**Background**

Electronics plants protect finished circuit boards with a thin coating, but connectors and test points must stay bare. Masking and spraying by hand is slow and uneven. We need a selective conformal coating machine that stands in a production line, takes each board from the conveyor before it, coats only the programmed places and passes it on. We expect to sell 120 a year.

**Goals**

- Boards 50 to 450 mm wide, up to 450 mm long and 5 kg, with components 90 mm high above and 40 mm below. A 10 mm strip along both carried edges is free.
- Spray swaths of 5 to 15 mm and draw 2 mm lines on the same board, without a manual change.
- Travel at 800 mm/s; place coating within 0.1 mm.
- Outlets must not dry out between boards.
- 8 litres of coating and 1.5 litres of flushing solvent, refilled without opening the machine.
- The operator watches the work, and checks the fluorescent coating under UV light.
- Works cost below €14,000.

**Constraints**

- Neighbouring conveyors run at 40 mm/s, 950 to 1,000 mm above the floor. The front board edge is the line's fixed edge. Signals follow SMEMA.
- The cabinet takes at most 1,150 mm of line. Coating supply and operator's station may stand outside it.
- It is rolled through a doorway 1,200 mm wide and 2,000 mm high and rides in a 600 kg lift. Parts that unscrew may travel separately.
- Supply: 220 V, 2.8 kW; air at 0.49 to 0.69 MPa; a 150 mm exhaust duct.
- Two shifts a day in solvent vapour and sticky mist. Vapour must stay away from the electrical equipment. Nothing may spray without extraction, and opening the working space must stop motion and spraying.
- The keyboard shelf must bear 200 N at the middle of its front edge.

The designer's answer:

**What has to reach where**

The board stands still while it is coated, so the head must cover 450 × 450 mm. Spraying swaths and drawing 2 mm lines need different outlets. A single valve with a changeable nozzle would need a manual change, so I carry two valves side by side, 60 mm apart. Along the line that asks for 450 + 60 = 510 mm; I take 550. Front to back, the head must also reach two solvent cups ahead of the board, where the tips soak between jobs. From the cups to the rear board edge is 540 mm; I take 600.

Each valve hangs on its own 50 mm air cylinder, so the idle one stays clear of the board. The Z slide adds 100 mm. With both raised, the tips stand 150 mm above the carrying level; fully lowered, they reach it. I leave out tilt and rotation: they would add two axes to a machine that must cost under €14,000.

**Three screws on a bridge**

A SCARA arm behind the board would need nearly 600 mm of reach to the far corners, and as a bought robot it would take a large share of the cost. I choose a bridge over the conveyor, with a carriage and a Z slide.

The moving bridge weighs about 29 kg by estimate. To reach 800 mm/s within 50 mm it accelerates at 0.8² / (2 × 0.05) = 6.4 m/s², which takes 186 N. A belt on a 32 mm pulley would ask 186 × 0.016 = 3.0 N m of the motor, over twice what a 400 W servo gives continuously, so it needs a reducer. A 16 mm ball screw of 20 mm lead turns 1.27 N m into 2π × 1.27 × 0.9 / 0.020 = 359 N, without one. It runs at 2,400 rpm. Fixed at one end and supported at the other, 740 mm apart, it is good for about 3,700 rpm. X moves less than half the mass but gets the same motor, screw size and end blocks, which saves variety.

Z has a 200 W servo on a 12 × 10 screw, again about 360 N, against less than 88 N, as the whole Z unit weighs 9 kg. That screw would run back under the weight, so this motor has a brake.

Each screw runs in a preloaded angular contact pair at the motor and a floating ball bearing at the tail, so it can grow with heat. If a Y limit trips at full speed, 14 mm remain before the bumper. Stopping there takes 29 × 0.8² / (2 × 0.014) = 663 N; the drive peaks at 1,070 N.

A bridge cantilevered from one side would be cheaper. But its two rails are 116 mm apart and the head runs 695 mm out, so 0.01 mm of give at the rails becomes 0.06 mm at the head. I add a follower rail on the right. The bridge is an aluminium extrusion 155 mm high with an 8 mm front wall that takes the rail threads. Counting only its upright walls (3.7 million mm⁴), the head bends it by 0.004 mm over 805 mm.

**A flat base that still fits the lift**

A granite bed 100 mm thick would weigh 1.01 × 1.02 × 0.1 × 2,800 = 288 kg and push the machine past 600 kg. A 15 mm steel plate with a large window weighs about 60 kg. It is ground on both sides and bolted to pads milled level after the 60 mm tube frame is welded. The gantry is welded tube too, with its rail seats milled afterwards. Milled ribs and dowels line up the axes, so the fitter pushes parts home instead of measuring.

**Carrying the board by its edges**

Flat belts would soak up coating and solvent. Stainless chains with extended pins carry 4.5 mm of each edge and leave the underside free. The chains run on stainless strips in extruded rails. The stepper's 2 N m on a 16.7 mm sprocket radius gives 120 N. A 5 kg board and the chains drag about 20 N at a friction of 0.3.

Bare end idlers would run open toward the next conveyor, where a finger can be drawn in. A milled cover round each leaves the carrying pins 4.5 mm, too little for a finger. At the entry a folded guard closes the idler from below and from the board's side; at the exit the chain guard does.

The front rail is fixed, as the line demands. The rear one moves on two shafts and two lead screws of 4 mm pitch, 565 mm apart and joined by a belt. A motor would be convenient, but the cost aim decides for a hand crank.

**Keeping vapour where it belongs**

Bed, bonded cover, deck, aprons and foam tape divide the coating chamber from the electrical bay below. Six loose pans catch drips. A roof blower, rated 12 m³/min without resistance, draws through a filtered duct. Both board openings measure 655 × 225 mm; fully open, they see 0.2 / 0.295 = 0.7 m/s inward at free delivery. Behind the rear rail, travelling baffles and bellows close what a narrow board doesn't need.

An airflow switch lies in the supply of the solenoids. The emergency stop and the sensors of both upper doors drop the solenoids and the UV lamp at once, and springs shut the coating valves. The drives brake their axes and lose their power 0.5 s later, when the Z brake sets.

I keep the tanks out of the cabinet, on a stainless trolley: 10 litres of coating and 2 of solvent.

**Skins, doors and console**

At 120 machines a year, pressing tools don't pay. Skins, doors and pillars are laser-cut and folded from 1.5 mm steel, then powder-coated. Only the bridge and conveyor rails earn extrusion dies; saddles and housings are milled.

The upper door weighs about 6.7 kg. Fully open, its weight turns it shut with 26 N m, while two 100 N gas struts hold it with 200 × 0.178 = 36 N m. Its swing needs 200.7 mm of strut, so a 200 mm stroke won't do; I buy 220.

The console hangs on a two-pivot arm. Pointing straight out, the 200 N acts 436 mm ahead of the pillar: 87 N m, and the console's own 15 kg adds about 38. That bends the arm's 9.5 × 58 mm web with 20 MPa. With the console swung sideways to its stop, load and weight twist the web with up to 87 N m instead, about 55 MPa in shear. A 6.35 mm plate behind the pillar spreads the load.

**Leads, assembly and service**

Leads to the head rise through the rear deck and pass two drag chains with power, signals and hoses divided. The bends are 75 and 100 mm, over ten times the thickest lead. Plugs on the control board differ in pitch by kind, so no swapped plug can take a load past the safety relay.

Frame and electrical plate come first, then bed and conveyor, deck, gantry and axes, duct, sides, doors, roof, console and trolley. Side panels open the bay, and the pans lift out.

**Check against the brief**

- Board size: met. Both nozzles share 490 mm along the line and reach 45 mm past the rear edge. Rails open from 50 to 450 mm.
- Components: met for passage, with 110 mm free above the carrying level and 45 mm below. While one tip works at the board, the idle one hangs only 50 mm higher and the working valve's own bracket just under 30, so both must be steered round taller components.
- Board mass: met, 120 N against 20 N.
- Swaths and lines: the spray valve is rated 5 to 15 mm; the 2 mm line is to be tested.
- 800 mm/s: met on X and Y; Z runs at 500. 0.1 mm: to be tested. Y is driven on the left only, so the bridge can yaw. That yaw has to be worked out before release, and so has the heat in the screws: 10 K over the frame lengthens 600 mm by 0.07 mm, which the motors' encoders don't see.
- Soaking: the tips dip up to 13 mm into their cups, but nothing refills these. How long 18 ml of solvent last in the draught is to be tested; if not for a shift, the cups need a feed.
- 8 and 1.5 litres, outside refilling: met, the tanks on the trolley hold 10 and 2.
- View and UV check: windows and lamp are there; the view through blue acrylic is to be tested.
- Cost: not costed, so the €14,000 isn't shown; the parts list must be priced for 120 a year before release. Hand crank, fixed head, shared X and Y drive and folded sheet serve it.
- Line height: met, 947 to 1,000 mm. Fixed front edge, SMEMA sockets and 40 mm/s: met, but a board needs 18 s to reach its stop.
- Line length: met, about 1,035 mm over screw heads.
- Doorway: met. The cabinet goes through with its 1,035 mm side across the 1,200 mm. Without blower and console it is about 1,840 mm high on its feet, over the cable gland in the roof, and less on its castors.
- Lift: met, 480 kg with trolley.
- Supply: met. Motors, transformer, 24 V supply and monitor add up to 1.8 kW of rated output. With losses the rails draw 8 + 1 + 2.7 = 11.7 A, or 2.6 kVA, within the 2.8 kW. The air range and the 150 mm spigot fit.
- Two shifts in mist: missed in part, the rest to be tested. Cover strips and wipers protect the drives; the tail bearings are still listed as open 6000 and must become sealed ones (2RS).
- Vapour: missed in part. The bay with the control gear is walled off, but motors, sensors, solenoids and lamps work in the chamber and rely on the extraction. Tightness and flow with a loaded filter are to be tested. Before release the airflow switch must also keep whatever in there isn't rated for vapour dead without airflow and until the chamber is purged; the switch itself, the door sensors, the emergency stop and the isolator have to stay live, so they must be rated. Whether the flow holds the vapour below a quarter of its lower explosive limit has to be worked out by then; if not, those parts must be explosion-protected, at a higher price.
- Door and airflow interlocks: met in the circuit for spraying, missed in part for motion. X and Y have no brakes and would coast if their power dropped at once. So the safety relay's delayed contacts hold it for 0.5 s, and the drives need 0.8 / 6.4 = 0.125 s to brake from full speed. If the mains fail both still coast; how far is to be tested. No sensor watches the board openings, and hands can reach the moving gantry through them. Before release each opening needs a safeguard of its own that fits within the 1,150 mm of line and still lets in the air for the extraction.
- Shelf load: the arm's web stays well below yield, with 55 MPa in shear against 235 / √3 = 136; the folded hanger between beam and shelf, and the sag at the shelf, are to be tested.

I accept some weak spots. Changing from the narrowest to the widest board takes 100 crank turns. The slides clear the cover screws by only 0.98 mm, so ordinary button heads must never go in there. Besides the sealed bearings, the model still lacks two things that I ask for before release: the airflow and purge interlock with the rated parts that stay live, and the safeguards at the board openings.

design.py (build123d, millimetres) builds the pieces and their assembly, and ends with product, the parts list, where each made piece names the folder of its shop programs. Its other words: bodies: what moves as one, the first standing still; joins: how the copies of a body hold; joints: a tree, each at 0 in the pose drawn; stops: copies that meet at the end of a range; loops: pins that close a linkage; couples: gears, screws, belts and cables; cables: drawn only; order: each copy with the way it comes from, and how far; show: about six seconds of the product at work; slings: cloth or cord fast to two bodies; yearly: how many are made in a year; spec: the ratings, loads, sizes and flows of such a product; drives: what moves each axis; tools: tool points with their payload. Part 1 of 6:

FILE: design.py
"""Inline selective conformal coating machine: an XYZ gantry with two valves over a pin chain conveyor."""
import itertools
import math
from contextlib import contextmanager
from functools import cache

from build123d import *


X, Y, Z, ORIGIN = Vector(1, 0, 0), Vector(0, 1, 0), Vector(0, 0, 1), Vector()
SIDES = (-1, 1)


def grid(xs, ys, zs):
    """All points with these coordinates; a single number stands for itself."""
    xs, ys, zs = (v if isinstance(v, (list, tuple)) else [v] for v in (xs, ys, zs))
    return [Vector(x, y, z) for x in xs for y in ys for z in zs]


def pair(half, middle=0):
    return (middle - half, middle + half)


def row(count, pitch, middle=0):
    return [middle + (k - (count - 1) / 2) * pitch for k in range(count)]


def shifted(points, by):
    return [p + by for p in points]


# ---- Stock and threads
LIGHT, SKIN, SHEET, PANEL, HEAVY = 0.91, 1.52, 1.9, 2.28, 3.04
PLATE_5, PLATE_6, PLATE_8, PLATE_10, PLATE_13, PLATE_16 = 4.76, 6.35, 7.94, 9.53, 12.7, 15.88
TUBE, TUBE_WALL = 60.325, 3
HOOD_TUBE, HOOD_WALL = 31.75, 2.5
CART_TUBE, CART_WALL = 19.05, 1.5
SKIN_TUBE, SKIN_WALL = 25.4, 1.5
VENT_HOLE = 3.5
RELIEF, CORNER_GAP = 4.5, 0.25  # a fold ends this far from the corner of a tray; gap between the walls there
PITCH = {3: 0.5, 4: 0.7, 5: 0.8, 6: 1, 8: 1.25, 10: 1.5, 20: 2.5}
CORE = {3: 2.5, 4: 3.3, 5: 4.2, 6: 5, 8: 6.8, 10: 8.5, 20: 17.5}
CLEAR = {3: 3.4, 4: 4.5, 5: 5.5, 6: 6.6, 8: 9, 10: 11}
SINK = {4: 8, 5: 9.5, 6: 11, 8: 14}
LOW_HEAD = {3: (6, 1.3, 1.5), 4: (8, 1.5, 2)}  # diameter, height and key of the screw heads that a slide passes over
CLINCH_HOLE, RIVET_HOLE, RIVET_NUT = {3: 4.2, 4: 5.4, 5: 6.4}, {4: 6, 5: 7}, 12
STUD_HOLE, STANDOFF_HOLE = 4, 4.2
BUTTON_HOLE = 22.3  # IEC 60947-5-1
LEAD_IN = 0.5
DOWEL, DOWEL_PRESS, DOWEL_SLIP, DOWEL_PROUD = 6, 5.98, 6.02, 5.5  # ISO 2338, and its reamed holes
TAPE, TAPE_GAP = (16, 12), 8.5  # foam tape, squeezed by 29 %

# ---- Cabinet
HALF_WIDTH, DEPTH, SKIRT, TOP = 515, 1300, 170, 1800
PILLAR, PROUD, CROWN, GAP = 150, 15, 18, 3
OPENING = HALF_WIDTH - PILLAR
SKIN_HEIGHT = TOP - SKIRT
JAMB_LIP, JAMB_X, PILLAR_LAP = 25, 351, 16
DOOR_HALF, DOOR_DEPTH = OPENING - GAP, 20
LOWER_DOOR_Z, FASCIA_Z, UPPER_DOOR_Z = (171, 850), (853, 1025), (1028, TOP + CROWN)
REAR_DOOR_Z = (FASCIA_Z[0] + GAP, TOP - 2)
UPPER_DOOR_HEIGHT, FASCIA_HEIGHT = UPPER_DOOR_Z[1] - UPPER_DOOR_Z[0], FASCIA_Z[1] - FASCIA_Z[0]

# ---- Frame
FRAME_X, FRAME_Y = 505, (62, DEPTH - 62)
BED_Z, BED_THICK = 850, 15  # as ground on both sides
SEAT_THICK, FOOT_THICK = 12.4, 10  # as milled after welding, from plate about 3 thicker
FRAME_TOP = BED_Z - BED_THICK - SEAT_THICK
POST_X, POST_Y = FRAME_X - TUBE / 2, (FRAME_Y[0] + TUBE / 2, FRAME_Y[1] - TUBE / 2)
RING_Z = (SKIRT + TUBE / 2, FRAME_TOP - TUBE / 2)
CROSS_LENGTH, SIDE_LENGTH = 2 * (FRAME_X - TUBE), FRAME_Y[1] - FRAME_Y[0] - 2 * TUBE
MEMBER_Y = 400
HOOD_X, HOOD_Y = FRAME_X - HOOD_TUBE / 2, (FRAME_Y[0] + HOOD_TUBE / 2, FRAME_Y[1] - HOOD_TUBE / 2)
HOOD_Z = TOP - SKIN - HOOD_TUBE / 2
HOOD_BASE, HOOD_FOOT, HOOD_SCREW_X = FRAME_TOP + PLATE_8 + PLATE_5, 68, (-32, -58)
JAMB_Z = (*RING_Z, HOOD_Z)
ROOF_SCREW_X, ROOF_SCREW_Y = 382, row(4, 340)
LAMP_SCREW_Y = pair(290)
FLOOR_Z = SKIRT + TUBE
PANEL_POST_X, PANEL_Z, PANEL_HALF = 380, 480, (400, 240)
PANEL_SCREWS = grid(pair(PANEL_POST_X), pair(220), 0)
FAN_AT, FAN_SCREWS = Vector(250, 150, 0), grid(pair(52.5), pair(52.5), 0)
BED_SCREWS = grid(pair(POST_X), (260, 600, 960), 0)
BED_HALF, BED_Y = FRAME_X, (96, 1115)

# ---- Feet and castors, from the middle of a corner plate
CORNER_PLATE = (310, 124)
CORNER_X = HALF_WIDTH - CORNER_PLATE[0] / 2
FOOT_AT, FOOT_STEM, CASTOR_OFFSET = Vector(109, -18, 0), 20, -52  # the stem winds up into the pillar, ahead of the post
FOOT_NUT, STEM_TOP = 20, SKIRT + 22
CASTOR_BOLTS = grid(pair(40), pair(31), 0)
CASTOR_TRAIL, CASTOR_DROP, CASTOR_WHEEL = 24, 69, 65

# ---- Side skins, from the lower front corner: (y, z) on the side, (x, z) on the pillar
SIDE_WINDOW = [(295, 1078), (840, 1078), (840, 1283), (295, 1340)]
SIDE_STUD_Y, SIDE_STUD_Z, SIDE_STUD_ROW = (SIDE_WINDOW[0][0] + SIDE_WINDOW[1][0]) / 2, (1066, 1352), row(3, 250)  # under and over the bridge's path
SKIN_RAIL_Z, SKIN_RAIL = (1030, 1388), 1100
PASS_Y, PASS_Z = (200, 855), (715, 940)
ACCESS_AT, ACCESS_HALF = (565, 217), (370, 182)
ACCESS_SCREW_Y, ACCESS_SCREW_Z = row(4, 238), 167
PORT_AT, PORT_HALF, PORT_DEPTH = (1060, 214), (115, 126), 90
PORT_FILTER, PORT_UNIONS = Vector(20, 45, 0), grid(-75, (-10, -60, 40), 0)  # works air in, coating in, tank air out
FILTER_SCREWS = grid(pair(28), -6, 0)
VENT_Y, VENT_Z, VENT_SLOT = 1262, row(30, 15, 296), (40, 5)
STOP_AT, BUTTON_X, BUTTON_PLATE_Z = (74, 1456), 76, 1200
BUTTON_WINDOW, BUTTON_Z = (56, 374), row(7, -52, 9)
BUTTON_STUDS = grid(pair(22), pair(198), 0)
ISOLATOR_AT, POWER_SWITCH_AT = (84, 1436), (80, 1342)
CONSOLE_LEADS_AT, GROMMET = (24, 1084), 22
MAINS_GLAND_AT, SMEMA_AT, ROOF_GLAND_AT = (90, 130), (90, 560), Vector(0, 835, TOP + CROWN)
SMEMA_HOLE, SMEMA_FLANGE, SMEMA_SCREWS = 30.7, (36.4, 2.4), grid(pair(14.3), pair(14.3), 0)  # IPC-SMEMA-9851: CPC receptacle, shell 17, 14 ways

# ---- Doors, from the middle of the lower front edge
WINDOW_HALF, WINDOW_Z, WINDOW_NOTCH = 298, (118, 717), (79, 40, 28)
PANE, PANE_MARGIN = 5, 22
FRONT_STUD_X, FRONT_STUD_Z = WINDOW_HALF + 12, row(4, 190)
HANDLE_HALF, HANDLE_Z, HANDLE_REACH = 124, 38, 48
LID_PIVOT = Vector(0, 59, TOP + CROWN + 5)
LID_HINGE_X, LID_HINGE_HOLES, LID_HINGE_REACH, LID_LEAF = pair(230), pair(18), 17, 4
LID_SWING = 85
STRUT_X, STRUT_FOOT, STRUT_HEAD = 343, Vector(0, 16, 1270), Vector(0, 42, 1640)
STRUT_LENGTH = (STRUT_HEAD - STRUT_FOOT).length
STRUT_STROKE = ((STRUT_HEAD - LID_PIVOT).rotate(Axis.X, -LID_SWING) + LID_PIVOT - STRUT_FOOT).length - STRUT_LENGTH
STRUT_FULL_STROKE = 220  # as bought; what the swing doesn't use is in hand with the door shut
DOOR_PIVOT = Vector(-DOOR_HALF + 10, 9, 0)
LOWER_HINGE_Z, REAR_HINGE_Z = (110, 560), (150, 800)
DOOR_HINGE_SCREWS = grid(-10, 40, pair(9))
DOOR_SWING = 110
LOCK_X, LOWER_LOCK_Z, REAR_LOCK_Z, LOCK_BARREL, LOCK_REACH = 337, 337, 400, -41, 29
HINGE_SCREW_Y, LATCH_Y = DOOR_PIVOT.Y + DOOR_HINGE_SCREWS[0].Y - PROUD, LOCK_REACH + 3.3 - PROUD
RECESS_AT, RECESS_HALF, RECESS_DEPTH = (-256, 77), (75, 50), 28
REGULATOR_X = pair(37)
FASCIA_SCREW_Y, FASCIA_SCREW_Z = 44, pair(60, FASCIA_HEIGHT / 2)
DOOR_SWITCH_AT, DOOR_SWITCH_SCREWS = Vector(250, 33, FASCIA_HEIGHT), grid(pair(16), 0, 0)
DOOR_TARGET_AT, DOOR_TARGET_STUDS = Vector(DOOR_SWITCH_AT.X, 11, 0), grid(pair(19), 0, 0)
REAR_SWITCH_Y, REAR_SWITCH_Z = DOOR_SWITCH_AT.Y, 600
BUFFER = 20
DOOR_BUFFERS = grid(pair(190), DOOR_DEPTH + BUFFER / 2, FASCIA_HEIGHT)
TAB_X, TAB_HEIGHT = 300, 11.5  # earth tabs

# ---- Exhaust
BLOWER_Y, BLOWER_INLET, SCROLL_HEIGHT = 1010, 120, 148
VOLUTE_AT, BLOWER_EAR, BLOWER_EAR_TURNS = Vector(18, 8, 0), (185, 6), range(15, 360, 90)
BLOWER_SCREWS = [VOLUTE_AT + (X * BLOWER_EAR[0]).rotate(Axis.Z, turn) for turn in BLOWER_EAR_TURNS]
DUCT_HALF, DUCT_Y, DUCT_DEPTH, DUCT_REACH, DUCT_FLANGE = 130, 1110, 70, 200, 20
BEARER_Y = (110, 885, 1255)
DUCT_HEIGHT = TOP + CROWN - SHEET - TAPE_GAP - BED_Z - SKIN
DUCT_SCREWS = grid(pair(100), (-12, DUCT_DEPTH + 12), 0)
INTAKE_Z, FILTER_PAD, MAGNET_STRIP = 130, (240, 200, 15), (10, 2)
AIRFLOW_Z, AIRFLOW_SCREWS, AIRFLOW_PROBE = 650, grid(pair(38), 0, 0), 8

# ---- Floor of the coating chamber
DECK_Y = 925
DECK_SCREWS = grid(pair(300), 17, 0) + grid(pair(352), 170, 0)
DECK_SLOTS, DECK_SLOT = grid(pair(395), 225, 0), (90, 26)
APRON_LIP, APRON_SCREWS, APRON_SLOTS = (DOOR_DEPTH - PROUD + TAPE_GAP, 18), grid(pair(250), 110, 0), grid(pair(256), 42, 0)
SHELF_SLOT = Vector(92, 42, 0)

# ---- Gantry
GANTRY_X, GANTRY_Y, SEAT_Z = 420, (160, 1050), 1272
GANTRY_BOLTS, GANTRY_DOWEL = grid(pair(30), pair(46), 0), Vector(0, 46, 0)
BEAM_Z = SEAT_Z - SEAT_THICK - TUBE / 2
Y_MIDDLE, DRIVE_SEAT, FOLLOWER_SEAT = 710, ((-420, 440), (-70, 72)), (pair(420), (-77, 50))
FOLLOWER_X = 385

# ---- Screw drives: x along the screw to the motor, z up from the seat, zero at mid stroke
OVERTRAVEL = {"X": 10, "Y": 16, "Z": 5}  # from the end of the working stroke to the bumper
TRIP = {"X": 8, "Y": 14, "Z": 4}  # from where a limit sensor trips to the bumper: braking from full speed takes 5, 11 and 2
STROKE = {axis: working + 2 * OVERTRAVEL[axis] for axis, working in {"X": 550, "Y": 600, "Z": 100}.items()}
POSE = {"X": 100, "Y": -115, "Z": 30}
SCREW = {"X": 16, "Y": 16, "Z": 12}
LEAD = {16: 20, 12: 10}
JOURNAL, THRUST_BORE = {16: 12, 12: 10}, {16: 28, 12: 26}  # bearings 7001 and 7000
NUT_BODY, NUT_FLANGE, NUT_HOLE, NUT_BOLT = {16: 28, 12: 24}, {16: 48, 12: 44}, {16: 13.4, 12: 12.7}, {16: 5, 12: 4}
AXIS_HEIGHT, HOUSING_TOP, SADDLE_TOP = 32, 62, 66
HOUSING_LENGTH, HOUSING_HALF, HOUSING_SINK, HOUSING_WINDOW, TAIL_LENGTH = 78, 32, 20, 18, 20
THRUST_WIDTH, CAP, BUMPER = 16, PLATE_5, 18
NIP = 0.4  # the outer rings stand proud of their housing, so that the cap preloads even the narrowest pair
RIB = 3  # datum rib between the master rail and the screw's end blocks
TAIL_BEARING, TAIL_FLOAT = (10.005, 26.01, 8), 1  # journal k5 and seat H7 of a bearing 6000, whose outer ring slides
NUT_SPAN, NUT_LUG, LUG_Z = (-35, 20), (-30, 10), (11, 54)
NUT_X = {"X": -24, "Y": -16, "Z": 0}  # from the middle of the saddle; the X motor stays 20 from the side window, the Y motor inside the frame
MOTOR_LENGTH = {"X": 106, "Y": 106, "Z": 118}
MOTOR_PILOT, MOTOR_SHAFT, MOTOR_KEY = 50, 14, 5  # 60 mm servo flange, bolt circle 70; key DIN 6885
MOTOR_SCREWS = grid(0, pair(24.75), pair(24.75))
CAP_SCREWS = grid(0, pair(16), pair(16))
HOUSING_SCREWS, TAIL_SCREWS = grid((10, 52), pair(25.5), 0), grid(-10, pair(25.5), 0)
COVER_SCREWS = grid(10, pair(12), 0)
COUPLING_AT = 32
# guide size: rail height, block width, length and top, half pitches of its holes, screw, depth of the rail's counterbore
GUIDE = {15: (15, 34, 61.4, 28, 13, 13, 4, 5.3), 20: (17.5, 44, 77.5, 30, 18, 16, 5, 8.5)}
GUIDE_SIZE = {"X": 15, "Y": 20, "Z": 15}
RAIL_LENGTH, RAIL_PITCH = {"X": 700, "Y": 820, "Z": 240}, 60
RAIL_Y = {"X": pair(54), "Y": pair(58), "Z": (-55,)}
BLOCK_X = {"X": pair(33), "Y": pair(46), "Z": pair(33)}
BAR_HALF = {15: (65, 19), 20: (85, 23)}
BLOCK_GRIP = 15
SENSOR_Y, SENSOR_FACE, HOME_OFFSET = -22, -16, 45
FLAG_X, FLAG_SCREWS = (-30, -10), grid(-20, pair(11), LUG_Z[0])
BRIDGE_X, BRIDGE_HALF, BRIDGE_HEIGHT, BRIDGE_FOOT, BRIDGE_WALL, X_SCREW_Z = (-488, 410), 30, 155, 8, 4, 85
BRIDGE_BOLT_Y, BRIDGE_STOCK = pair(40), 1.5
Z_BASE, Z_BASE_X, Z_SCREW_X, Z_DROP, HEAD_HALF = 12, (-130, 177), 25, 58, 60
HEAD_PLATE, HEAD_PLATE_Z = 10, (-210, 45)
HEAD_SCREWS = grid(BLOCK_X["Z"], RAIL_Y["Z"], 0) + grid(0, pair(9, RAIL_Y["Z"][0]), 0)
LIFT_X, LIFT_STROKE, LIFT_BODY = pair(30), 50, (54, 21, 103)
LIFT_SCREWS, LIFT_PLATE_Z = grid(pair(22), 0, (20, 80)), (-15, -7)
LIFT_PLATE_SCREWS = grid(pair(20), 0, 0)
VALVE, VALVE_LENGTH, VALVE_HOLES, VALVE_TIP = 22, 147, pair(6.35), 45
VALVE_SEAT = Vector(0, -24.5, 2)
MANIFOLD_AT, MANIFOLD_SCREWS = Vector(-22, 0, -20), grid(0, 0, pair(42))
FLUID_TEE_AT, FLUID_TEE_SCREWS = Vector(36, 0, -58), grid(pair(10), 0, 0)
CHAIN_HEIGHT, CHAIN_LINK, CHAIN_WALL, CHAIN_DIVIDER = 22, 30, 3, 2
CHAIN_WIDTH, CHAIN_BEND, CHAIN_SPARE = {"X": 66, "Y": 81}, {"X": 75, "Y": 100}, {"X": 30, "Y": 160}  # bends of over 10 diameters; the X motor lies in the Y loop
HOSES = {"air": 6, "atomising": 4, "coating": 6}
CHAIN_LINES = {"X": ({"Z motor": 7}, {"Z encoder": 6, "Z sensors": 3, "head": 6}, HOSES),  # diameters; dividers part power, signals and hoses
               "Y": ({"X motor": 7, "Z motor": 7}, {"X encoder": 6, "X sensors": 3, "Z encoder": 6, "Z sensors": 3, "head": 6}, HOSES)}
CHAIN_RISE = {axis: 2 * bend for axis, bend in CHAIN_BEND.items()}
CHAIN_HAND = {"X": 1, "Y": -1}  # the lanes count from the front and from the left
Y_CHAIN_X, Y_CHAIN_END, X_CHAIN_END = 456, 55, 20
CHAIN_SCREWS = grid(14, pair(18), 0)
Y_BRACKET_SCREWS = grid((335, 360), BRIDGE_HALF, 105)
Z_BASE_SCREWS = grid(pair(RAIL_Y["X"][1], Z_DROP), pair(BLOCK_X["X"][1], -Z_SCREW_X), 0)
SADDLE_DOWEL = -12
Z_BASE_DOWELS = grid(pair(RAIL_Y["X"][1], Z_DROP), -Z_SCREW_X - SADDLE_DOWEL, 0)
BRIDGE_DOWELS = grid(pair(RAIL_Y["Y"][1], -GANTRY_X), SADDLE_DOWEL, 0)
X_BRACKET_SCREWS = grid(152, (-73, -55), 0)

# ---- Conveyor: y from the board's edge outward, z from the pins that carry it
PASS_HEIGHT, FRONT_EDGE, BOARD_WIDTH, WIDTH_RANGE = 1000, 285, 150, (50, 450)  # 947 (SMEMA: 940 to 965) when let down
TRACK_HALF, TRACK_WEB, TRACK_Z, TRACK_SCREW_Z = 468, (12, 24), (-46, 7), -27
END_PLATE = 12
TRACK_BACK = TRACK_WEB[1] + END_PLATE
CHAIN_PITCH, CHAIN_PIN, CHAIN_BUSH, CHAIN_PLATE, CHAIN_Y, TEETH = 9.525, 3.6, 5.08, 9, 5.5, 11  # ANSI 35
SPROCKET_R = TEETH * CHAIN_PITCH / math.tau
IDLER_X, IDLER_Z = 490, -CHAIN_PIN / 2 - SPROCKET_R  # the loop is 224 links long
SHAFT_Z, DRIVE_X, SNUB_X = -85, 420, 375
SNUB_Z = IDLER_Z - 2 * SPROCKET_R
TAKE_UP = (370, 397)  # the snub idler's slot takes up more than a pair of links
CHAIN_WHEELS = [(-IDLER_X, IDLER_Z, 1), (IDLER_X, IDLER_Z, 1), (DRIVE_X, SHAFT_Z, 1), (SNUB_X, SNUB_Z, -1)]
WEAR_STRIP, WEAR_TOP = (3, 7.938), -4.5
RETURN_HALF, RETURN_SCREWS = 340, grid(row(3, 320), sum(TRACK_WEB) / 2, TRACK_Z[0])
ENTRY_FLARE, ENTRY_SCREWS = (0.3, 4.5), grid((-4, 8), 0, 0)  # from the board's edge; from the end idler
END_SCREW_X, BAFFLE_SCREW_X, BAFFLE_SCREW_Z = (440, 458), 478, (-38, -8)
HEX, HEX_Y, STEPPER_Y = 12.7, (245, 829), 865
DRIVE_BEARING = (20.013, 32.01, 7)  # hub k6 and seat H7 of a bearing 6804
GUARD_X, GUARD_Y, GUARD_Z, GUARD_SCREWS = (348, 505), -5.5, (-113, -6), grid(pair(22, DRIVE_X), 0, -95)
IDLER_COVER_X, IDLER_COVER_Z, IDLER_COVER_SCREW = (16, 16 + PLATE_8), (-47, -2), 8  # from the end idler; from the board; from the cover's middle
IDLER_POCKET = 22.3  # the chain's plates turn at 21.2
IDLER_GUARD_HALF, IDLER_GUARD_Z, IDLER_GUARD_SCREW_X = 36, -50, pair(26)  # its middle lies under the end of the rail
STEPPER_PILOT, STEPPER_SCREWS = 73, grid(0, pair(34.8), pair(34.8))  # NEMA 34
STEPPER_FEET = grid(pair(33), -20, 0)
STAND_X, STAND, STAND_OFFSET, REAR_STAND_Y = 282.5, 20, 27.5, 835
FRONT_STAND_Y = FRONT_EDGE - TRACK_WEB[1] - STAND
STAND_SHAFT_Z = PASS_HEIGHT + SHAFT_Z - BED_Z
STAND_FEET, STAND_EAR, STAND_SCREW_X = grid(pair(65), STAND / 2, 0), 15, pair(17.5)
WIDTH_SPAN = REAR_STAND_Y + STAND - FRONT_STAND_Y
BUSHING_SCREWS, BUSHING, BUSHING_FLANGE = grid(pair(15.2), pair(15.2), 0), (20, 32, 42), 8  # LMK20
WIDTH_NUT_SCREWS, WIDTH_LEAD = grid(pair(13.4), pair(13.4), 0), 4
PULLEY_D, BELT_BACK, CRANK_THROW = 30.7, 1.7, 30  # HTD 5M, 20 teeth
TENSIONER_AT, TENSIONER_FEET, ROLLER = Vector(-230, 871, 0), grid(pair(15), 22, 0), 16
ROLLER_Z = STAND_SHAFT_Z - PULLEY_D / 2 - BELT_BACK - ROLLER / 2
BOARD_LENGTH, BOARD_END, BOARD_RUN = 250, 225, 760
STOP_PIN, STOP_Y, STOP_SHELF_Z, STOP_STROKE, STOP_SCREW_X, STOP_SENSOR_X = 12, 23, -58, 50, (175, 205), 195  # lowered, it is 45 under the board
STOP_BODY, STOP_SHOULDER, STOP_MOUNTS = (25, 67), STOP_STROKE + 3, [Vector(side * 8.15, side * 8.15) for side in SIDES]
EYE_AT, EYE_TILT, EYE_THICK, EYE_SCREWS = Vector(-13 - HEAVY, 19, 57), 30, 10.8, grid(pair(12.7), 7, 0)  # looks in from beside the board
BAFFLE_Z, BAFFLE_WIDTH, BAFFLE_NOTCH, BAFFLE_SPACER = (-125, 120), 62, (-52, 5), 20  # it ends over the board's free edge
BAFFLE_X, BELLOWS_SCREWS = HALF_WIDTH - SKIN - 3, grid(0, -8, pair(83, sum(BAFFLE_Z) / 2))
BELLOWS_X, BELLOWS_END, BELLOWS_POST_X, BELLOWS_POST_SCREWS = 503, 870, 489, grid(0, (16, 38), 0)
SOAK_AT, SOAK_HEIGHT, SOAK_FEET, SOAK_WELL = Vector(-120, 195, 0), 160, grid(LIFT_X, 0, 0), (32, 22)
COVER_HALF, COVER_RIM, PAN_Y = (395, 280), 12, 547
PAN_HALF, PAN_HEIGHT, PAN_LIP = (130, 138), 18, (16, 80)
PANS = grid(row(3, 2 * PAN_HALF[0] + 1), row(2, 2 * PAN_HALF[1] + 1, PAN_Y), BED_Z + SKIN)

# ---- Electrical plate: place, then width, height and depth of each unit
UNITS = {"Servo drive": (grid((110, 175, 240), 130, 0), (45, 150, 135)), "Stepper drive": (grid(315, 130, 0), (52, 140, 97)),
         "Mains filter": (grid(-345, -105, 0), (55, 90, 40)), "Power supply": (grid(-250, -105, 0), (97, 159, 30)),
         "Transformer": (grid(-130, -105, 0), (96, 90, 85)), "Computer": (grid(225, -105, 0), (250, 180, 90)),
         "Solenoid valve": (grid((-65, -35), -190, 0), (22, 60, 32)), "Pressure gauge": (grid((10, 55), -190, 0), (30, 30, 32)),
         "Dump valve": (grid(-130, -203, 0), (42, 32, 85))}
UNIT_EAR, UNIT_EAR_THICK = 7, 3
DIN_AT, DIN_HALF, DIN_SCREWS = Vector(-140, 130, 0), 215, grid(pair(205), 0, 0)  # EN 60715, 35 x 7.5
DIN_UNITS = {"Breaker": ([-315], 36, 72), "Contactor": ([-272, -225, -178], 45, 82), "Safety relay": ([-142], 23, 110),
             "Buzzer": ([-119], 18, 66), "Terminal block": ([-50], 112, 48), "Branch breaker": ([-343, 16], 18, 72),
             "Motor breaker": ([49], 45, 78)}  # x, width, depth
EARTH_AT = Vector(-345, -205, 0)
WIREWAY_AT, WIREWAY_HALF, WIREWAY_SCREWS = Vector(0, 18, 0), 360, grid(row(3, 330), 0, 0)
IO_AT, IO_SIZE, IO_THICK, IO_HOLES, IO_STANDOFF = Vector(10, -85, 0), (130, 90), 1.6, grid(pair(60), pair(32), 0), 10
IO_HEADERS = grid(-4, pair(7), 0)  # ribbons to the motion card
IO_PLUGS = {name: Vector(x, y) for y, plugs in (  # keyed headers; supply, each interlock, guarded and unguarded loads differ in pitch
    (39, {"panel": -33, "head": 2, "entry": 23, "stop": 35, "exit": 47}),
    (-39, {"power": -48, "stop valve": -34, "air valve": -24, "white lamp": -14, "UV lamp": -4, "buzzer": 6, "blower": 16, "upstream": 30, "downstream": 45}),
    (20, {"safety": 58}), (10, {"airflow": 58}), (0, {"dump valve": 58}))
    for name, x in plugs.items()}

# ---- Console
ARM_AT, CLEVIS, CLEVIS_LUG, CLEVIS_BASE = Vector(440, 0, 1328), (50, 60, 96), 14, 12
CLEVIS_SCREWS, CLEVIS_SINK = grid(pair(15), 0, pair(18)), 4
ARM_PIVOT, ARM_LINK, FRICTION_WASHER = 38, 82, 1.6
ROOT_BARREL, WRIST_BARREL = 30, 43
BEAM_HALF, BEAM_BOX, BEAM_PIVOT = 244, (366, 57.15, 101.6), -208
BEAM_TOP = BEAM_BOX[2] / 2 + PLATE_13
BEAM_WALL, BEAM_SCREWS, HANGER_SCREWS = 4.5, grid(pair(45), -12, 0), grid(pair(178), pair(16), 0)
MONITOR, MONITOR_Z, MONITOR_BACK, SCREEN_LAP = (504, 310, 40), 247, 10, 5
VESA = grid(pair(50), pair(50), 0)  # VESA 100
TRAY_AT, TRAY_SLOPE, TRAY_DEPTH, TRAY_RIM = Vector(0, 30, -117), 7, 285, 15
KEYBOARD_AT, MOUSE_AT = Vector(-52, -185, HEAVY), Vector(175, -215, HEAVY)
ARM_SWING, CONSOLE_SWING = (-35, 25), (-60, 22)  # in no pose does the console touch the cabinet
ROOT_STOP, WRIST_STOP = 23, 28  # from each pivot to its stop pins
WRIST_SLEEVE, WRIST_PLAY = (16, 7), 0.6
TRAY_HALF, TRAY_RELIEF, HANGER_LEADS = BEAM_HALF - HEAVY, 8, grid((-82, 150), 36, -19)
TRAY_SCREW_Y, TRAY_SCREW_Z = (-8, -42), 17

# ---- Trolley, from the middle of its underside
CART_AT, CART_HALF = Vector(-847, 1014, 100), (187, 330)
CART_DECK, CART_HANDLE = 205, 675
CART_BOSS, CART_WHEEL, CART_TRAIL, CART_CASTOR_TURN = 14, 58, 20, 25
CART_CORNERS = grid(pair(CART_HALF[0] - CART_TUBE / 2), pair(CART_HALF[1] - 18), 0)
STITCH, STITCH_X = (46, 2), row(4, 84)
LINE_FILTER_AT, LINE_STUB, CLIP_REACH, CLIP_Z = Vector(CART_TUBE / 2 - CART_HALF[0], CART_HALF[1] - CART_TUBE, 432), 10, 17, pair(70)
TANK_AT, TANK, TANK_TURN = Vector(4, -150, 0), (222, 400), -13
SOLVENT_AT, SOLVENT = Vector(-80, 165, 0), (124, 243)
TANK_LID, G_QUARTER = 12, 13.2
TANK_FITTINGS = {"Coating": (80, 120, 0), "Solvent": (45, 70, 60)}  # height of riser and outlet, turn of the regulator
EYE_NUT = {"Coating": 17.5, "Solvent": 10}
TANK_PORTS = {"air": Vector(0, 0, 0), "outlet": Vector(-58, -44, 0), "relief": Vector(62, 10, 0)}
SOLVENT_PORTS = {"air": Vector(-36, 10, 0), "outlet": Vector(8, -32, 0), "relief": Vector(34, 8, 0)}


# ======================================================================== Features
CUT = Mode.SUBTRACT
PLANES, AXES = {"x": Plane.YZ, "y": Plane.XZ, "z": Plane.XY}, {"x": X, "y": Y, "z": Z}


def at(point, way=Z, across=None):
    """A place whose z points along way and whose x points across."""
    if across is None:
        across = Y if abs(way.X) > 0.9 else X
    return Location(Plane(point, x_dir=across, z_dir=way))


def outline(*corners):
    """A polygon of corners (u, v), or (u, v, radius) where it is rounded."""
    with BuildSketch(mode=Mode.PRIVATE) as sketch:
        Polygon(*[c[:2] for c in corners], align=None)
        for u, v, *radius in corners:
            if radius and radius[0]:
                fillet(sketch.vertices().sort_by_distance((u, v, 0))[0], radius[0])
    return sketch.sketch


def oblong(us, vs, radius=0):
    return outline((us[0], vs[0], radius), (us[1], vs[0], radius), (us[1], vs[1], radius), (us[0], vs[1], radius))


def slots(length, width, middles, turn=0):
    with BuildSketch(mode=Mode.PRIVATE) as sketch:
        with Locations(*middles):
            SlotOverall(length, width, rotation=turn)
    return sketch.sketch


def hexagon(across_flats):
    with BuildSketch(mode=Mode.PRIVATE) as sketch:
        RegularPolygon(across_flats / 2, 6, major_radius=False)
    return sketch.sketch


def pad(sketch, axis, span, mode=Mode.ADD):
    """Extrudes a sketch along an axis; its u and v are the other two axes in their order."""
    extrude(Pos(AXES[axis] * min(span)) * (PLANES[axis] * sketch), abs(span[1] - span[0]), dir=AXES[axis], mode=mode)


def block(xs, ys, zs, mode=Mode.ADD, repeat=(ORIGIN,)):
    with Locations(*shifted(repeat, Vector(sum(xs), sum(ys), sum(zs)) / 2)):
        Box(*(abs(b - a) for a, b in (xs, ys, zs)), mode=mode)


def turned(profile, points=(ORIGIN,), way=Z, mode=Mode.ADD):
    """Revolves a closed profile of (diameter, height) or (diameter, height, radius) about way, at each point."""
    with BuildPart(mode=Mode.PRIVATE) as round_body:
        revolve(Plane.XZ * outline(*[(d / 2, *rest) for d, *rest in profile]), Axis.Z)
    with Locations(*[at(p, way) for p in points]):
        add(round_body.part, mode=mode)


def stepped(start, steps, points=(ORIGIN,), way=Z, bore=0, mode=Mode.ADD):
    """A round body from the height start through steps of (diameter, end height)."""
    heights = [start, *(end for _, end in steps)]
    corners = [(d, h) for (d, end), begin in zip(steps, heights) for h in (begin, end)]
    turned([(bore, start), *corners, (bore, heights[-1])], points, way, mode)


def rod(diameter, span, points=(ORIGIN,), way=Z, bore=0, mode=Mode.ADD):
    stepped(span[0], [(diameter, span[1])], points, way, bore, mode)


def drill(diameter, points, way, depth):
    """Holes into the face that looks along way."""
    rod(diameter, (-depth, 0), points, way, mode=CUT)


def seat(diameter, points, way, depth):
    """Fitting bores with a lead-in."""
    turned([(0, 0), (diameter + 2 * LEAD_IN, 0), (diameter, -LEAD_IN), (diameter, -depth), (0, -depth)], points, way, CUT)


def tap(size, points, way, depth):
    """Blind threads, drilled three pitches deeper."""
    core, floor = CORE[size], -depth - 3 * PITCH[size]
    turned([(0, 0), (size, 0), (size, -depth), (core, -depth), (core, floor), (0, floor - 0.3 * core)], points, way, CUT)


def counterbore(size, points, way, sunk, depth):
    stepped(0, [(SINK[size], -sunk), (CLEAR[size], -depth)], points, way, mode=CUT)


def folded(path, thickness, axis, span):
    """Sheet folded square along a path, with the metal on the path's right; the inside radius is one thickness."""
    points = [Vector(*p) for p in path]
    ways = [(b - a).normalized() for a, b in zip(points, points[1:])]
    near, far = [], []
    for point, before, after in zip(points, [ORIGIN, *ways], [*ways, ORIGIN]):
        turn = round(before.cross(after).Z)
        other = point + (before + after).cross(Z) * thickness
        near.append((point.X, point.Y, {0: 0, 1: 1, -1: 2}[turn] * thickness))
        far.append((other.X, other.Y, {0: 0, 1: 2, -1: 1}[turn] * thickness))
    pad(outline(*near, *reversed(far)), axis, span)


def tray(half_x, half_y, height, thickness=SKIN):
    """A tray that stands on z = 0, with its four walls meeting at the corners."""
    for axis, half, other in (("y", half_x, half_y), ("x", half_y, half_x)):
        folded([(half, height), (half, 0), (-half, 0), (-half, height)], thickness, axis, pair(other - RELIEF))
    block(pair(thickness / 2), pair(half_y - thickness - CORNER_GAP), (RELIEF, height), repeat=grid(pair(half_x - thickness / 2), 0, 0))
    block(pair(half_x - thickness - CORNER_GAP), pair(thickness / 2), (RELIEF, height), repeat=grid(0, pair(half_y - thickness / 2), 0))


def square_tube(size, wall, axis, span):
    pad(oblong(pair(size / 2), pair(size / 2), 1.5 * wall), axis, span)
    pad(oblong(pair(size / 2 - wall), pair(size / 2 - wall), 0.5 * wall), axis, span, CUT)


# ======================================================================== Frame, bed and gantry
def upright_tube(size, wall, length):
    with BuildPart() as post:
        square_tube(size, wall, "z", (0, length))
        drill(VENT_HOLE, grid(0, size / 2, 100), Y, wall)
    return post.part


def lying_tube(size, wall, length):
    with BuildPart() as rail:
        square_tube(size, wall, "x", pair(length / 2))
        drill(VENT_HOLE, grid(0, 0, -size / 2), -Z, wall)
    return rail.part


def make_frame_post():
    return upright_tube(TUBE, TUBE_WALL, FRAME_TOP - SKIRT)


def make_side_rail():
    return lying_tube(TUBE, TUBE_WALL, SIDE_LENGTH)


def make_cross_member():
    return lying_tube(TUBE, TUBE_WALL, CROSS_LENGTH)


def make_door_rail():
    with BuildPart() as rail:
        add(make_cross_member())
        drill(RIVET_HOLE[5], grid(pair(JAMB_X), -TUBE / 2, 0), -Y, TUBE_WALL)
    return rail.part


def make_hood_post():
    return upright_tube(HOOD_TUBE, HOOD_WALL, TOP - SKIN - HOOD_BASE)


def make_hood_rail():
    with BuildPart() as rail:
        add(lying_tube(HOOD_TUBE, HOOD_WALL, 2 * HOOD_X - HOOD_TUBE))
        drill(RIVET_HOLE[5], grid(pair(JAMB_X), -HOOD_TUBE / 2, 0), -Y, HOOD_WALL)
    return rail.part


def make_roof_rail():
    with BuildPart() as rail:
        add(lying_tube(HOOD_TUBE, HOOD_WALL, HOOD_Y[1] - HOOD_Y[0] - HOOD_TUBE))
        drill(RIVET_HOLE[5], grid(ROOF_SCREW_Y, 0, HOOD_TUBE / 2), Z, HOOD_WALL)
        drill(RIVET_HOLE[4], grid(LAMP_SCREW_Y, 0, -HOOD_TUBE / 2), -Z, HOOD_WALL)
    return rail.part


def make_panel_post():
    with BuildPart() as post:
        add(upright_tube(HOOD_TUBE, HOOD_WALL, FRAME_TOP - TUBE - FLOOR_Z - SKIN))
        drill(RIVET_HOLE[5], grid(0, -HOOD_TUBE / 2, pair(PANEL_SCREWS[1].Y, PANEL_Z - FLOOR_Z - SKIN)), -Y, HOOD_WALL)
    return post.part


def make_post_cap():
    """Zero is under the hood's post; x points to the side of the cabinet and y inward."""
    with BuildPart() as cap:
        pad(oblong((-HOOD_FOOT, HOOD_TUBE / 2), (-HOOD_TUBE / 2, TUBE - HOOD_TUBE / 2), 4), "z", pair(PLATE_8 / 2))
        drill(6, grid(HOOD_SCREW_X, 0, PLATE_8 / 2), Z, PLATE_8)
    return cap.part


def make_hood_foot():
    with BuildPart() as foot:
        pad(oblong((-HOOD_FOOT, HOOD_TUBE / 2), pair(HOOD_TUBE / 2), 3), "z", pair(PLATE_5 / 2))
        drill(CLEAR[6], grid(HOOD_SCREW_X, 0, PLATE_5 / 2), Z, PLATE_5)
    return foot.part


def make_bed_pad():
    with BuildPart() as bed_pad:
        pad(oblong(pair(22), pair(30), 3), "z", (0, SEAT_THICK))
        drill(8, grid(0, 0, SEAT_THICK), Z, SEAT_THICK)
    return bed_pad.part


def make_corner_plate():
    with BuildPart() as plate:
        pad(oblong(pair(CORNER_PLATE[0] / 2), pair(CORNER_PLATE[1] / 2), 3), "z", pair(PLATE_16 / 2))
        drill(FOOT_STEM + 2, [FOOT_AT + Z * PLATE_16 / 2], Z, PLATE_16)
        drill(8, shifted(CASTOR_BOLTS, Vector(CASTOR_OFFSET, 0, PLATE_16 / 2)), Z, PLATE_16)
    return plate.part


def make_floor_pan():
    lap, play = 20, 6
    with BuildPart() as pan:
        block(pair(CROSS_LENGTH / 2 + lap), pair(SIDE_LENGTH / 2 - play), (0, SKIN))
        block(pair(CROSS_LENGTH / 2 - play), pair(SIDE_LENGTH / 2 + lap), (0, SKIN))
        pad(slots(90, 6, shifted(grid(0, row(11, 10), 0), FAN_AT)), "z", (0, SKIN), CUT)
        drill(CLINCH_HOLE[4], shifted(FAN_SCREWS, FAN_AT), -Z, SKIN)
    return pan.part


def make_bed():
    """Zero is on top, on the centre line, in the plane of the cabinet's front."""
    notch_x, notch_y = 340, 960
    threads = {10: [p + q for p in grid(pair(GANTRY_X), GANTRY_Y, 0) for q in GANTRY_BOLTS],
               6: [p + q for p in grid(pair(STAND_X), (FRONT_STAND_Y, REAR_STAND_Y), 0) for q in STAND_FEET]
               + shifted(STEPPER_FEET, Vector(DRIVE_X, STEPPER_Y)) + shifted(TENSIONER_FEET, TENSIONER_AT),
               4: [p + q for p in grid(pair(BELLOWS_POST_X), BELLOWS_END, 0) for q in BELLOWS_POST_SCREWS] + shifted(SOAK_FEET, SOAK_AT)
               + shifted(DECK_SCREWS, Y * DECK_Y) + APRON_SCREWS}
    with BuildPart() as bed:
        pad(outline((-BED_HALF, BED_Y[0], 5), (BED_HALF, BED_Y[0], 5), (BED_HALF, BED_Y[1], 5), (notch_x, BED_Y[1], 5), (notch_x, notch_y, 20),
                    (-notch_x, notch_y, 20), (-notch_x, BED_Y[1], 5), (-BED_HALF, BED_Y[1], 5)), "z", (-BED_THICK, 0))
        pad(oblong(pair(COVER_HALF[0] - 12), pair(COVER_HALF[1] - 12, PAN_Y), 30), "z", (-BED_THICK, 0), CUT)
        drill(CLEAR[8], BED_SCREWS, Z, BED_THICK)
        drill(DOWEL_PRESS, shifted(grid(-GANTRY_X, GANTRY_Y, 0), GANTRY_DOWEL), Z, BED_THICK)
        for size, points in threads.items():
            drill(size, points, Z, BED_THICK)
    return bed.part


def make_gantry_foot():
    with BuildPart() as foot:
        pad(oblong(pair(46), pair(61), 5), "z", (0, FOOT_THICK))
        drill(CLEAR[10], GANTRY_BOLTS, -Z, FOOT_THICK)
        drill(DOWEL_SLIP, [GANTRY_DOWEL], -Z, FOOT_THICK)
    return foot.part


def make_gantry_post():
    return upright_tube(TUBE, TUBE_WALL, BEAM_Z - TUBE / 2 - BED_Z - FOOT_THICK)


def make_gantry_beam():
    return lying_tube(TUBE, TUBE_WALL, GANTRY_Y[1] - GANTRY_Y[0] + 80)


def make_gantry_tie():
    return lying_tube(TUBE, TUBE_WALL, 2 * GANTRY_X - TUBE)


def make_drive_seat():
    with BuildPart() as plate:
        pad(oblong(*DRIVE_SEAT, 4), "z", (-SEAT_THICK, 0))
        block(DRIVE_SEAT[0], datum_rib("Y"), (0, RIB))
        for size, points in base_threads("Y"):
            drill(size, points, Z, SEAT_THICK)
    return plate.part


def make_follower_seat():
    with BuildPart() as plate:
        pad(oblong(*FOLLOWER_SEAT, 4), "z", (-SEAT_THICK, 0))
        drill(5, shifted(rail_holes("Y"), Y * (GANTRY_X - FOLLOWER_X)), Z, SEAT_THICK)
        drill(4, shifted(CHAIN_SCREWS, Vector(Y_CHAIN_END, GANTRY_X - Y_CHAIN_X)), Z, SEAT_THICK)
    return plate.part


def make_levelling_foot():
    with BuildPart() as foot:
        turned([(0, 12), (108, 12), (108, 26, 3), (34, 50), (26, 50), (26, 66), (FOOT_STEM, 66), (FOOT_STEM, STEM_TOP), (0, STEM_TOP)])
        pad(hexagon(27), "z", (54, 66))
        pad(hexagon(30), "z", (74, 90))  # lock nut, run up against the plate once the machine is level; one with the stem
    return foot.part


def make_foot_pad():
    with BuildPart() as rubber:
        turned([(0, 0), (104, 0, 4), (104, 12), (0, 12)])
    return rubber.part


def castor_fork(trail, drop, crown, half_width, cheek, axle):
    """The two cheeks under a swivel of radius crown, and the axle between them."""
    side = outline((crown, -12), (-crown, -12), (-trail - 11, -drop + 4), (-trail - 8, -drop - 10, 6), (-trail + 10, -drop - 10, 6), (crown, -26))
    pad(side, "y", pair(half_width + cheek))
    block(pair(100), pair(half_width), (-18, -100), CUT)
    rod(axle, pair(half_width + cheek + 4), grid(-trail, 0, -drop), Y)


def castor_wheel(diameter, width, axle):
    rim, half = diameter - 18, width / 2
    with BuildPart() as wheel:
        turned([(axle + 0.2, -half), (axle + 10, -half), (axle + 12, 3 - half), (rim - 2, 3 - half), (rim, -half), (diameter, -half, 5),
                (diameter, half, 5), (rim, half), (rim - 2, half - 3), (axle + 12, half - 3), (axle + 10, half), (axle + 0.2, half)], way=Y)
    return wheel.part


def make_castor():
    with BuildPart() as castor:
        pad(oblong(pair(50), pair(41), 8), "z", (-3, 0))
        rod(58, (-14, -3))
        castor_fork(CASTOR_TRAIL, CASTOR_DROP, 28, 16.2, 3, 12)
        drill(CLEAR[8], CASTOR_BOLTS, Z, 3)
    return castor.part


def make_castor_wheel():
    return castor_wheel(CASTOR_WHEEL, 32, 12)


# ======================================================================== Screw drives
def housing_x(axis):
    return NUT_X[axis] + STROKE[axis] / 2 + NUT_SPAN[1] + BUMPER + CAP


def tail_x(axis):
    return NUT_X[axis] - STROKE[axis] / 2 + NUT_SPAN[0] - BUMPER


def datum_rib(axis):
    """The end blocks are pushed against one flank and the master rail against the other; the saddle lines up the other rails."""
    rail = RAIL_Y[axis][-1]
    return sorted(math.copysign(y, rail) for y in (HOUSING_HALF, abs(rail) - GUIDE_SIZE[axis] / 2))


def rail_holes(axis):
    return grid(row(math.ceil(RAIL_LENGTH[axis] / RAIL_PITCH), RAIL_PITCH), 0, 0)


def block_holes(size):
    return grid(pair(GUIDE[size][4]), pair(GUIDE[size][5]), 0)


def saddle_holes(axis, rails):
    return [p + q for p in grid(BLOCK_X[axis], rails, 0) for q in block_holes(GUIDE_SIZE[axis])]


def nut_holes(screw):
    return grid(0, pair(NUT_HOLE[screw]), pair(NUT_HOLE[screw]))


def sensor_spots(axis):
    """Far limit, home and near limit."""
    far, near = (trip + edge - SENSOR_FACE for trip, edge in zip(pair(STROKE[axis] / 2 - TRIP[axis], NUT_X[axis]), FLAG_X))
    return grid((far, far + HOME_OFFSET, near), SENSOR_Y, 0)


def base_threads(axis):
    """What the seat of a drive is tapped for: rails, end blocks and sensors."""
    return [(GUIDE[GUIDE_SIZE[axis]][6], [p + Y * y for y in RAIL_Y[axis] for p in rail_holes(axis)]),
            (5, shifted(HOUSING_SCREWS, X * housing_x(axis)) + shifted(TAIL_SCREWS, X * tail_x(axis))),
            (3, sensor_spots(axis))]


def rail_section(size, play=0):
    half, top = size / 2 + play, GUIDE[size][0] + play
    right = [(half, 0), (half, 4), (half - 2, 6), (half - 2, top - 7 - play), (half, top - 5 - play), (half, top)]
    return outline(*right, *[(-y, z) for y, z in reversed(right)])


def guide_rail(axis):
    size = GUIDE_SIZE[axis]
    height, *_, screw, sunk = GUIDE[size]
    with BuildPart() as rail:
        pad(rail_section(size), "x", pair(RAIL_LENGTH[axis] / 2))
        counterbore(screw, shifted(rail_holes(axis), Z * height), Z, sunk, height)
    return rail.part


def guide_block(size):
    _, width, length, top, _, _, screw, _ = GUIDE[size]
    with BuildPart() as carriage:
        block(pair(length / 2 - 11), pair(width / 2), (4.5, top))
        block(pair(length / 2), pair(width / 2 - 0.5), (4.5, top - 1))
        pad(rail_section(size, 0.04), "x", pair(length / 2), CUT)
        drill(screw, shifted(block_holes(size), Z * top), Z, 6)
    return carriage.part


def ball_screw(axis):
    size, face, tail = SCREW[axis], housing_x(axis), tail_x(axis) - TAIL_LENGTH
    with BuildPart() as screw:
        stepped(tail - 3, [(9.9, tail - 1.1), (9.6, tail), (TAIL_BEARING[0], tail + TAIL_BEARING[2]), (size, face), (JOURNAL[size], face + 30)], way=X)  # groove DIN 471
        rod(10, (face + 30, face + COUPLING_AT + 13), way=X)
        chamfer([screw.edges().sort_by(Axis.X)[end] for end in (0, -1)], LEAD_IN)
    return screw.part


def ball_nut(size):
    with BuildPart() as nut:
        stepped(NUT_SPAN[0], [(NUT_BODY[size] - 0.04, NUT_LUG[1]), (NUT_FLANGE[size], NUT_SPAN[1])], way=X, bore=size + 0.1)
        block(NUT_SPAN, pair(30), pair(NUT_FLANGE[size] / 2 - 4), Mode.INTERSECT)
        drill(CLEAR[NUT_BOLT[size]], shifted(nut_holes(size), X * NUT_SPAN[1]), X, NUT_SPAN[1] - NUT_LUG[1])
    return nut.part

def motor_housing(size):
    """Carries the thrust bearings at one end and the motor at the other, with a window over the coupling."""
    middle, motor_face = Vector(NIP, 0, AXIS_HEIGHT), Vector(HOUSING_LENGTH, 0, AXIS_HEIGHT)
    with BuildPart() as housing:
        block((NIP, HOUSING_LENGTH), pair(HOUSING_HALF), (0, HOUSING_TOP))
        seat(THRUST_BORE[size], [middle], -X, THRUST_WIDTH - NIP)
        drill(THRUST_BORE[size] - 4, [middle], -X, THRUST_WIDTH + 5)
        drill(38, [motor_face], X, HOUSING_LENGTH - THRUST_WIDTH - 5)
        seat(MOTOR_PILOT, [motor_face], X, 4)
        pad(oblong((COUPLING_AT - 2, COUPLING_AT + 34), pair(13), 6), "z", (HOUSING_TOP - HOUSING_WINDOW, HOUSING_TOP), CUT)
        counterbore(5, shifted(HOUSING_SCREWS, Z * HOUSING_TOP), Z, HOUSING_SINK, HOUSING_TOP)
        tap(5, shifted(MOTOR_SCREWS, motor_face), X, 11)
        tap(4, shifted(CAP_SCREWS, middle), -X, 9)
        tap(4, shifted(COVER_SCREWS, Z * HOUSING_TOP), Z, 8)
    return housing.part


def make_motor_housing():
    return motor_housing(SCREW["X"])


def make_z_motor_housing():
    return motor_housing(SCREW["Z"])


def make_tail_block():
    with BuildPart() as tail:
        block((-TAIL_LENGTH, 0), pair(HOUSING_HALF), (0, HOUSING_TOP))
        seat(TAIL_BEARING[1], grid(-TAIL_LENGTH, 0, AXIS_HEIGHT), -X, TAIL_BEARING[2] + TAIL_FLOAT)
        drill(20, grid(-TAIL_LENGTH, 0, AXIS_HEIGHT), -X, TAIL_LENGTH)
        counterbore(5, shifted(TAIL_SCREWS, Z * HOUSING_TOP), Z, HOUSING_SINK, HOUSING_TOP)
        tap(4, shifted(COVER_SCREWS, Vector(-TAIL_LENGTH, 0, HOUSING_TOP)), Z, 8)
    return tail.part


def make_bearing_cap():
    with BuildPart() as cap:
        pad(oblong(pair(22), pair(22), 4), "x", (-CAP, 0))
        drill(21, [ORIGIN], X, CAP)
        drill(CLEAR[4], CAP_SCREWS, X, CAP)
    return cap.part


def ring(outside, bore, length):
    with BuildPart() as part:
        rod(outside, (0, length), bore=bore)
    return part.part


def make_inner_ring():
    with BuildPart() as inner:
        stepped(0, [(15.1, 2.47), (13.2, 5.53), (15.1, 8)], bore=10)
    return inner.part


def make_outer_ring():
    with BuildPart() as outer:
        rod(26, (0, 8), bore=15.2)
        rod(20, (2.5, 5.5), bore=13.3)
    return outer.part


def make_bumper():
    return ring(28, 18, BUMPER)


def bearing_nut(size):
    with BuildPart() as nut:
        rod(size + 5, (0, 6))
        pad(hexagon(size + 7), "z", (6, 13))
        drill(size, [ORIGIN], -Z, 13)
    return nut.part


def disc_coupling(bore):
    """Two slit clamp hubs with a disc pack between them; the second takes the motor's shaft."""
    with BuildPart() as coupling:
        stepped(0, [(32, 12), (26, 14), (32, 18), (26, 20), (32, 32)])
        pad(bore, "z", (0, 14), CUT)
        rod(MOTOR_SHAFT, (14, 32), mode=CUT)
        block(pair(MOTOR_KEY / 2), (0, MOTOR_SHAFT / 2 + 2.3), (14, 32), CUT)
        block((0, 16), pair(0.5), (0, 11), CUT, grid(0, 0, (0, 21)))
        drill(6, grid(11, 16, (6, 26)), Y, 11)
    return coupling.part


def make_coupling():
    return disc_coupling(Circle(5))


def make_hexagon_coupling():
    return disc_coupling(hexagon(HEX))


def servo_motor(length):
    """From the flange along x: stator, brake if it has one, encoder cap, and two keyed sockets."""
    with BuildPart() as motor:
        pad(oblong(pair(30), pair(30), 3), "x", (0, length - 24))
        block((7, length), pair(6), pair(6), CUT, grid(0, pair(25), pair(25)))
        rod(56, (length - 24, length), way=X)
        rod(MOTOR_PILOT - 0.04, (-3, 0), way=X)
        block((0, 16), pair(10), (26, 42), repeat=grid((length - 50, length - 20), 0, 0))
        drill(CLEAR[5], MOTOR_SCREWS, -X, 7)
        stepped(-3, [(MOTOR_SHAFT + 0.1, 10), (30.4, 60)], way=X, mode=CUT)
    return motor.part


def make_rotor():
    with BuildPart() as rotor:
        stepped(-30, [(MOTOR_SHAFT, 10.1), (30, 59.9)], way=X)
        pad(slots(20, MOTOR_KEY, [(-18, 0)]), "z", (0, MOTOR_SHAFT / 2 + 2))
    return rotor.part


def saddle_bar(axis, rails):
    """Bars that sit on the guide blocks."""
    size = GUIDE_SIZE[axis]
    block(pair(BAR_HALF[size][0]), pair(BAR_HALF[size][1]), (GUIDE[size][3], SADDLE_TOP), repeat=grid(0, rails, 0))
    height = SADDLE_TOP - GUIDE[size][3]
    counterbore(GUIDE[size][6], shifted(saddle_holes(axis, rails), Z * SADDLE_TOP), Z, height - BLOCK_GRIP, height)


def saddle(axis, thread, mounts, dowels=()):
    """Bars on the guide blocks, and between them a sunken lug for the ball nut, over which the cover passes."""
    size, screw, corner = GUIDE_SIZE[axis], SCREW[axis], 8.5
    inner = abs(RAIL_Y[axis][0]) - BAR_HALF[size][1]
    reach = inner if len(RAIL_Y[axis]) == 2 else 24
    lug = [NUT_X[axis] + x for x in NUT_LUG]
    face = Vector(lug[1], 0, AXIS_HEIGHT)
    with BuildPart() as part:
        saddle_bar(axis, RAIL_Y[axis])
        block(lug, (-inner, reach), (GUIDE[size][3], LUG_Z[1]))
        fillet([e for e in part.edges().filter_by(Axis.Z) if abs(abs(e.center().Y) - inner) < 0.01 and round(e.center().X) in lug], corner)
        block(lug, pair(24), LUG_Z)
        seat(NUT_BODY[screw], [face], X, lug[1] - lug[0])
        tap(NUT_BOLT[screw], shifted(nut_holes(screw), face), X, 12)
        tap(thread, shifted(mounts, Z * SADDLE_TOP), Z, 14)
        tap(4, shifted(FLAG_SCREWS, X * NUT_X[axis]), -Z, 5.5)
        for y in dowels:
            drill(DOWEL_PRESS, grid(SADDLE_DOWEL, y, SADDLE_TOP), Z, SADDLE_TOP)
    return part.part


def make_y_saddle():
    return saddle("Y", 6, grid(BRIDGE_BOLT_Y, RAIL_Y["Y"], 0), RAIL_Y["Y"])


def make_x_saddle():
    return saddle("X", 6, grid(BLOCK_X["X"], RAIL_Y["X"], 0), RAIL_Y["X"])


def make_z_saddle():
    return saddle("Z", 5, HEAD_SCREWS)


def make_follower_riser():
    with BuildPart() as riser:
        saddle_bar("Y", [0])
        tap(6, grid(BRIDGE_BOLT_Y, 0, SADDLE_TOP), Z, 14)
    return riser.part


def cover_holes(axis):
    return shifted(COVER_SCREWS, X * housing_x(axis)) + shifted(COVER_SCREWS, X * (tail_x(axis) - TAIL_LENGTH))


def screw_cover(axis):
    with BuildPart() as cover:
        pad(oblong((tail_x(axis) - TAIL_LENGTH, housing_x(axis) + HOUSING_LENGTH), pair(HOUSING_HALF), 2), "z", (0, SKIN))
        drill(CLEAR[4], cover_holes(axis), -Z, SKIN)
    return cover.part


def make_x_cover():
    return screw_cover("X")


def make_y_cover():
    return screw_cover("Y")


def make_z_cover():
    return screw_cover("Z")


def bridge_bolts():
    return grid([-GANTRY_X + y for y in RAIL_Y["Y"]] + [FOLLOWER_X], BRIDGE_BOLT_Y, BRIDGE_FOOT)
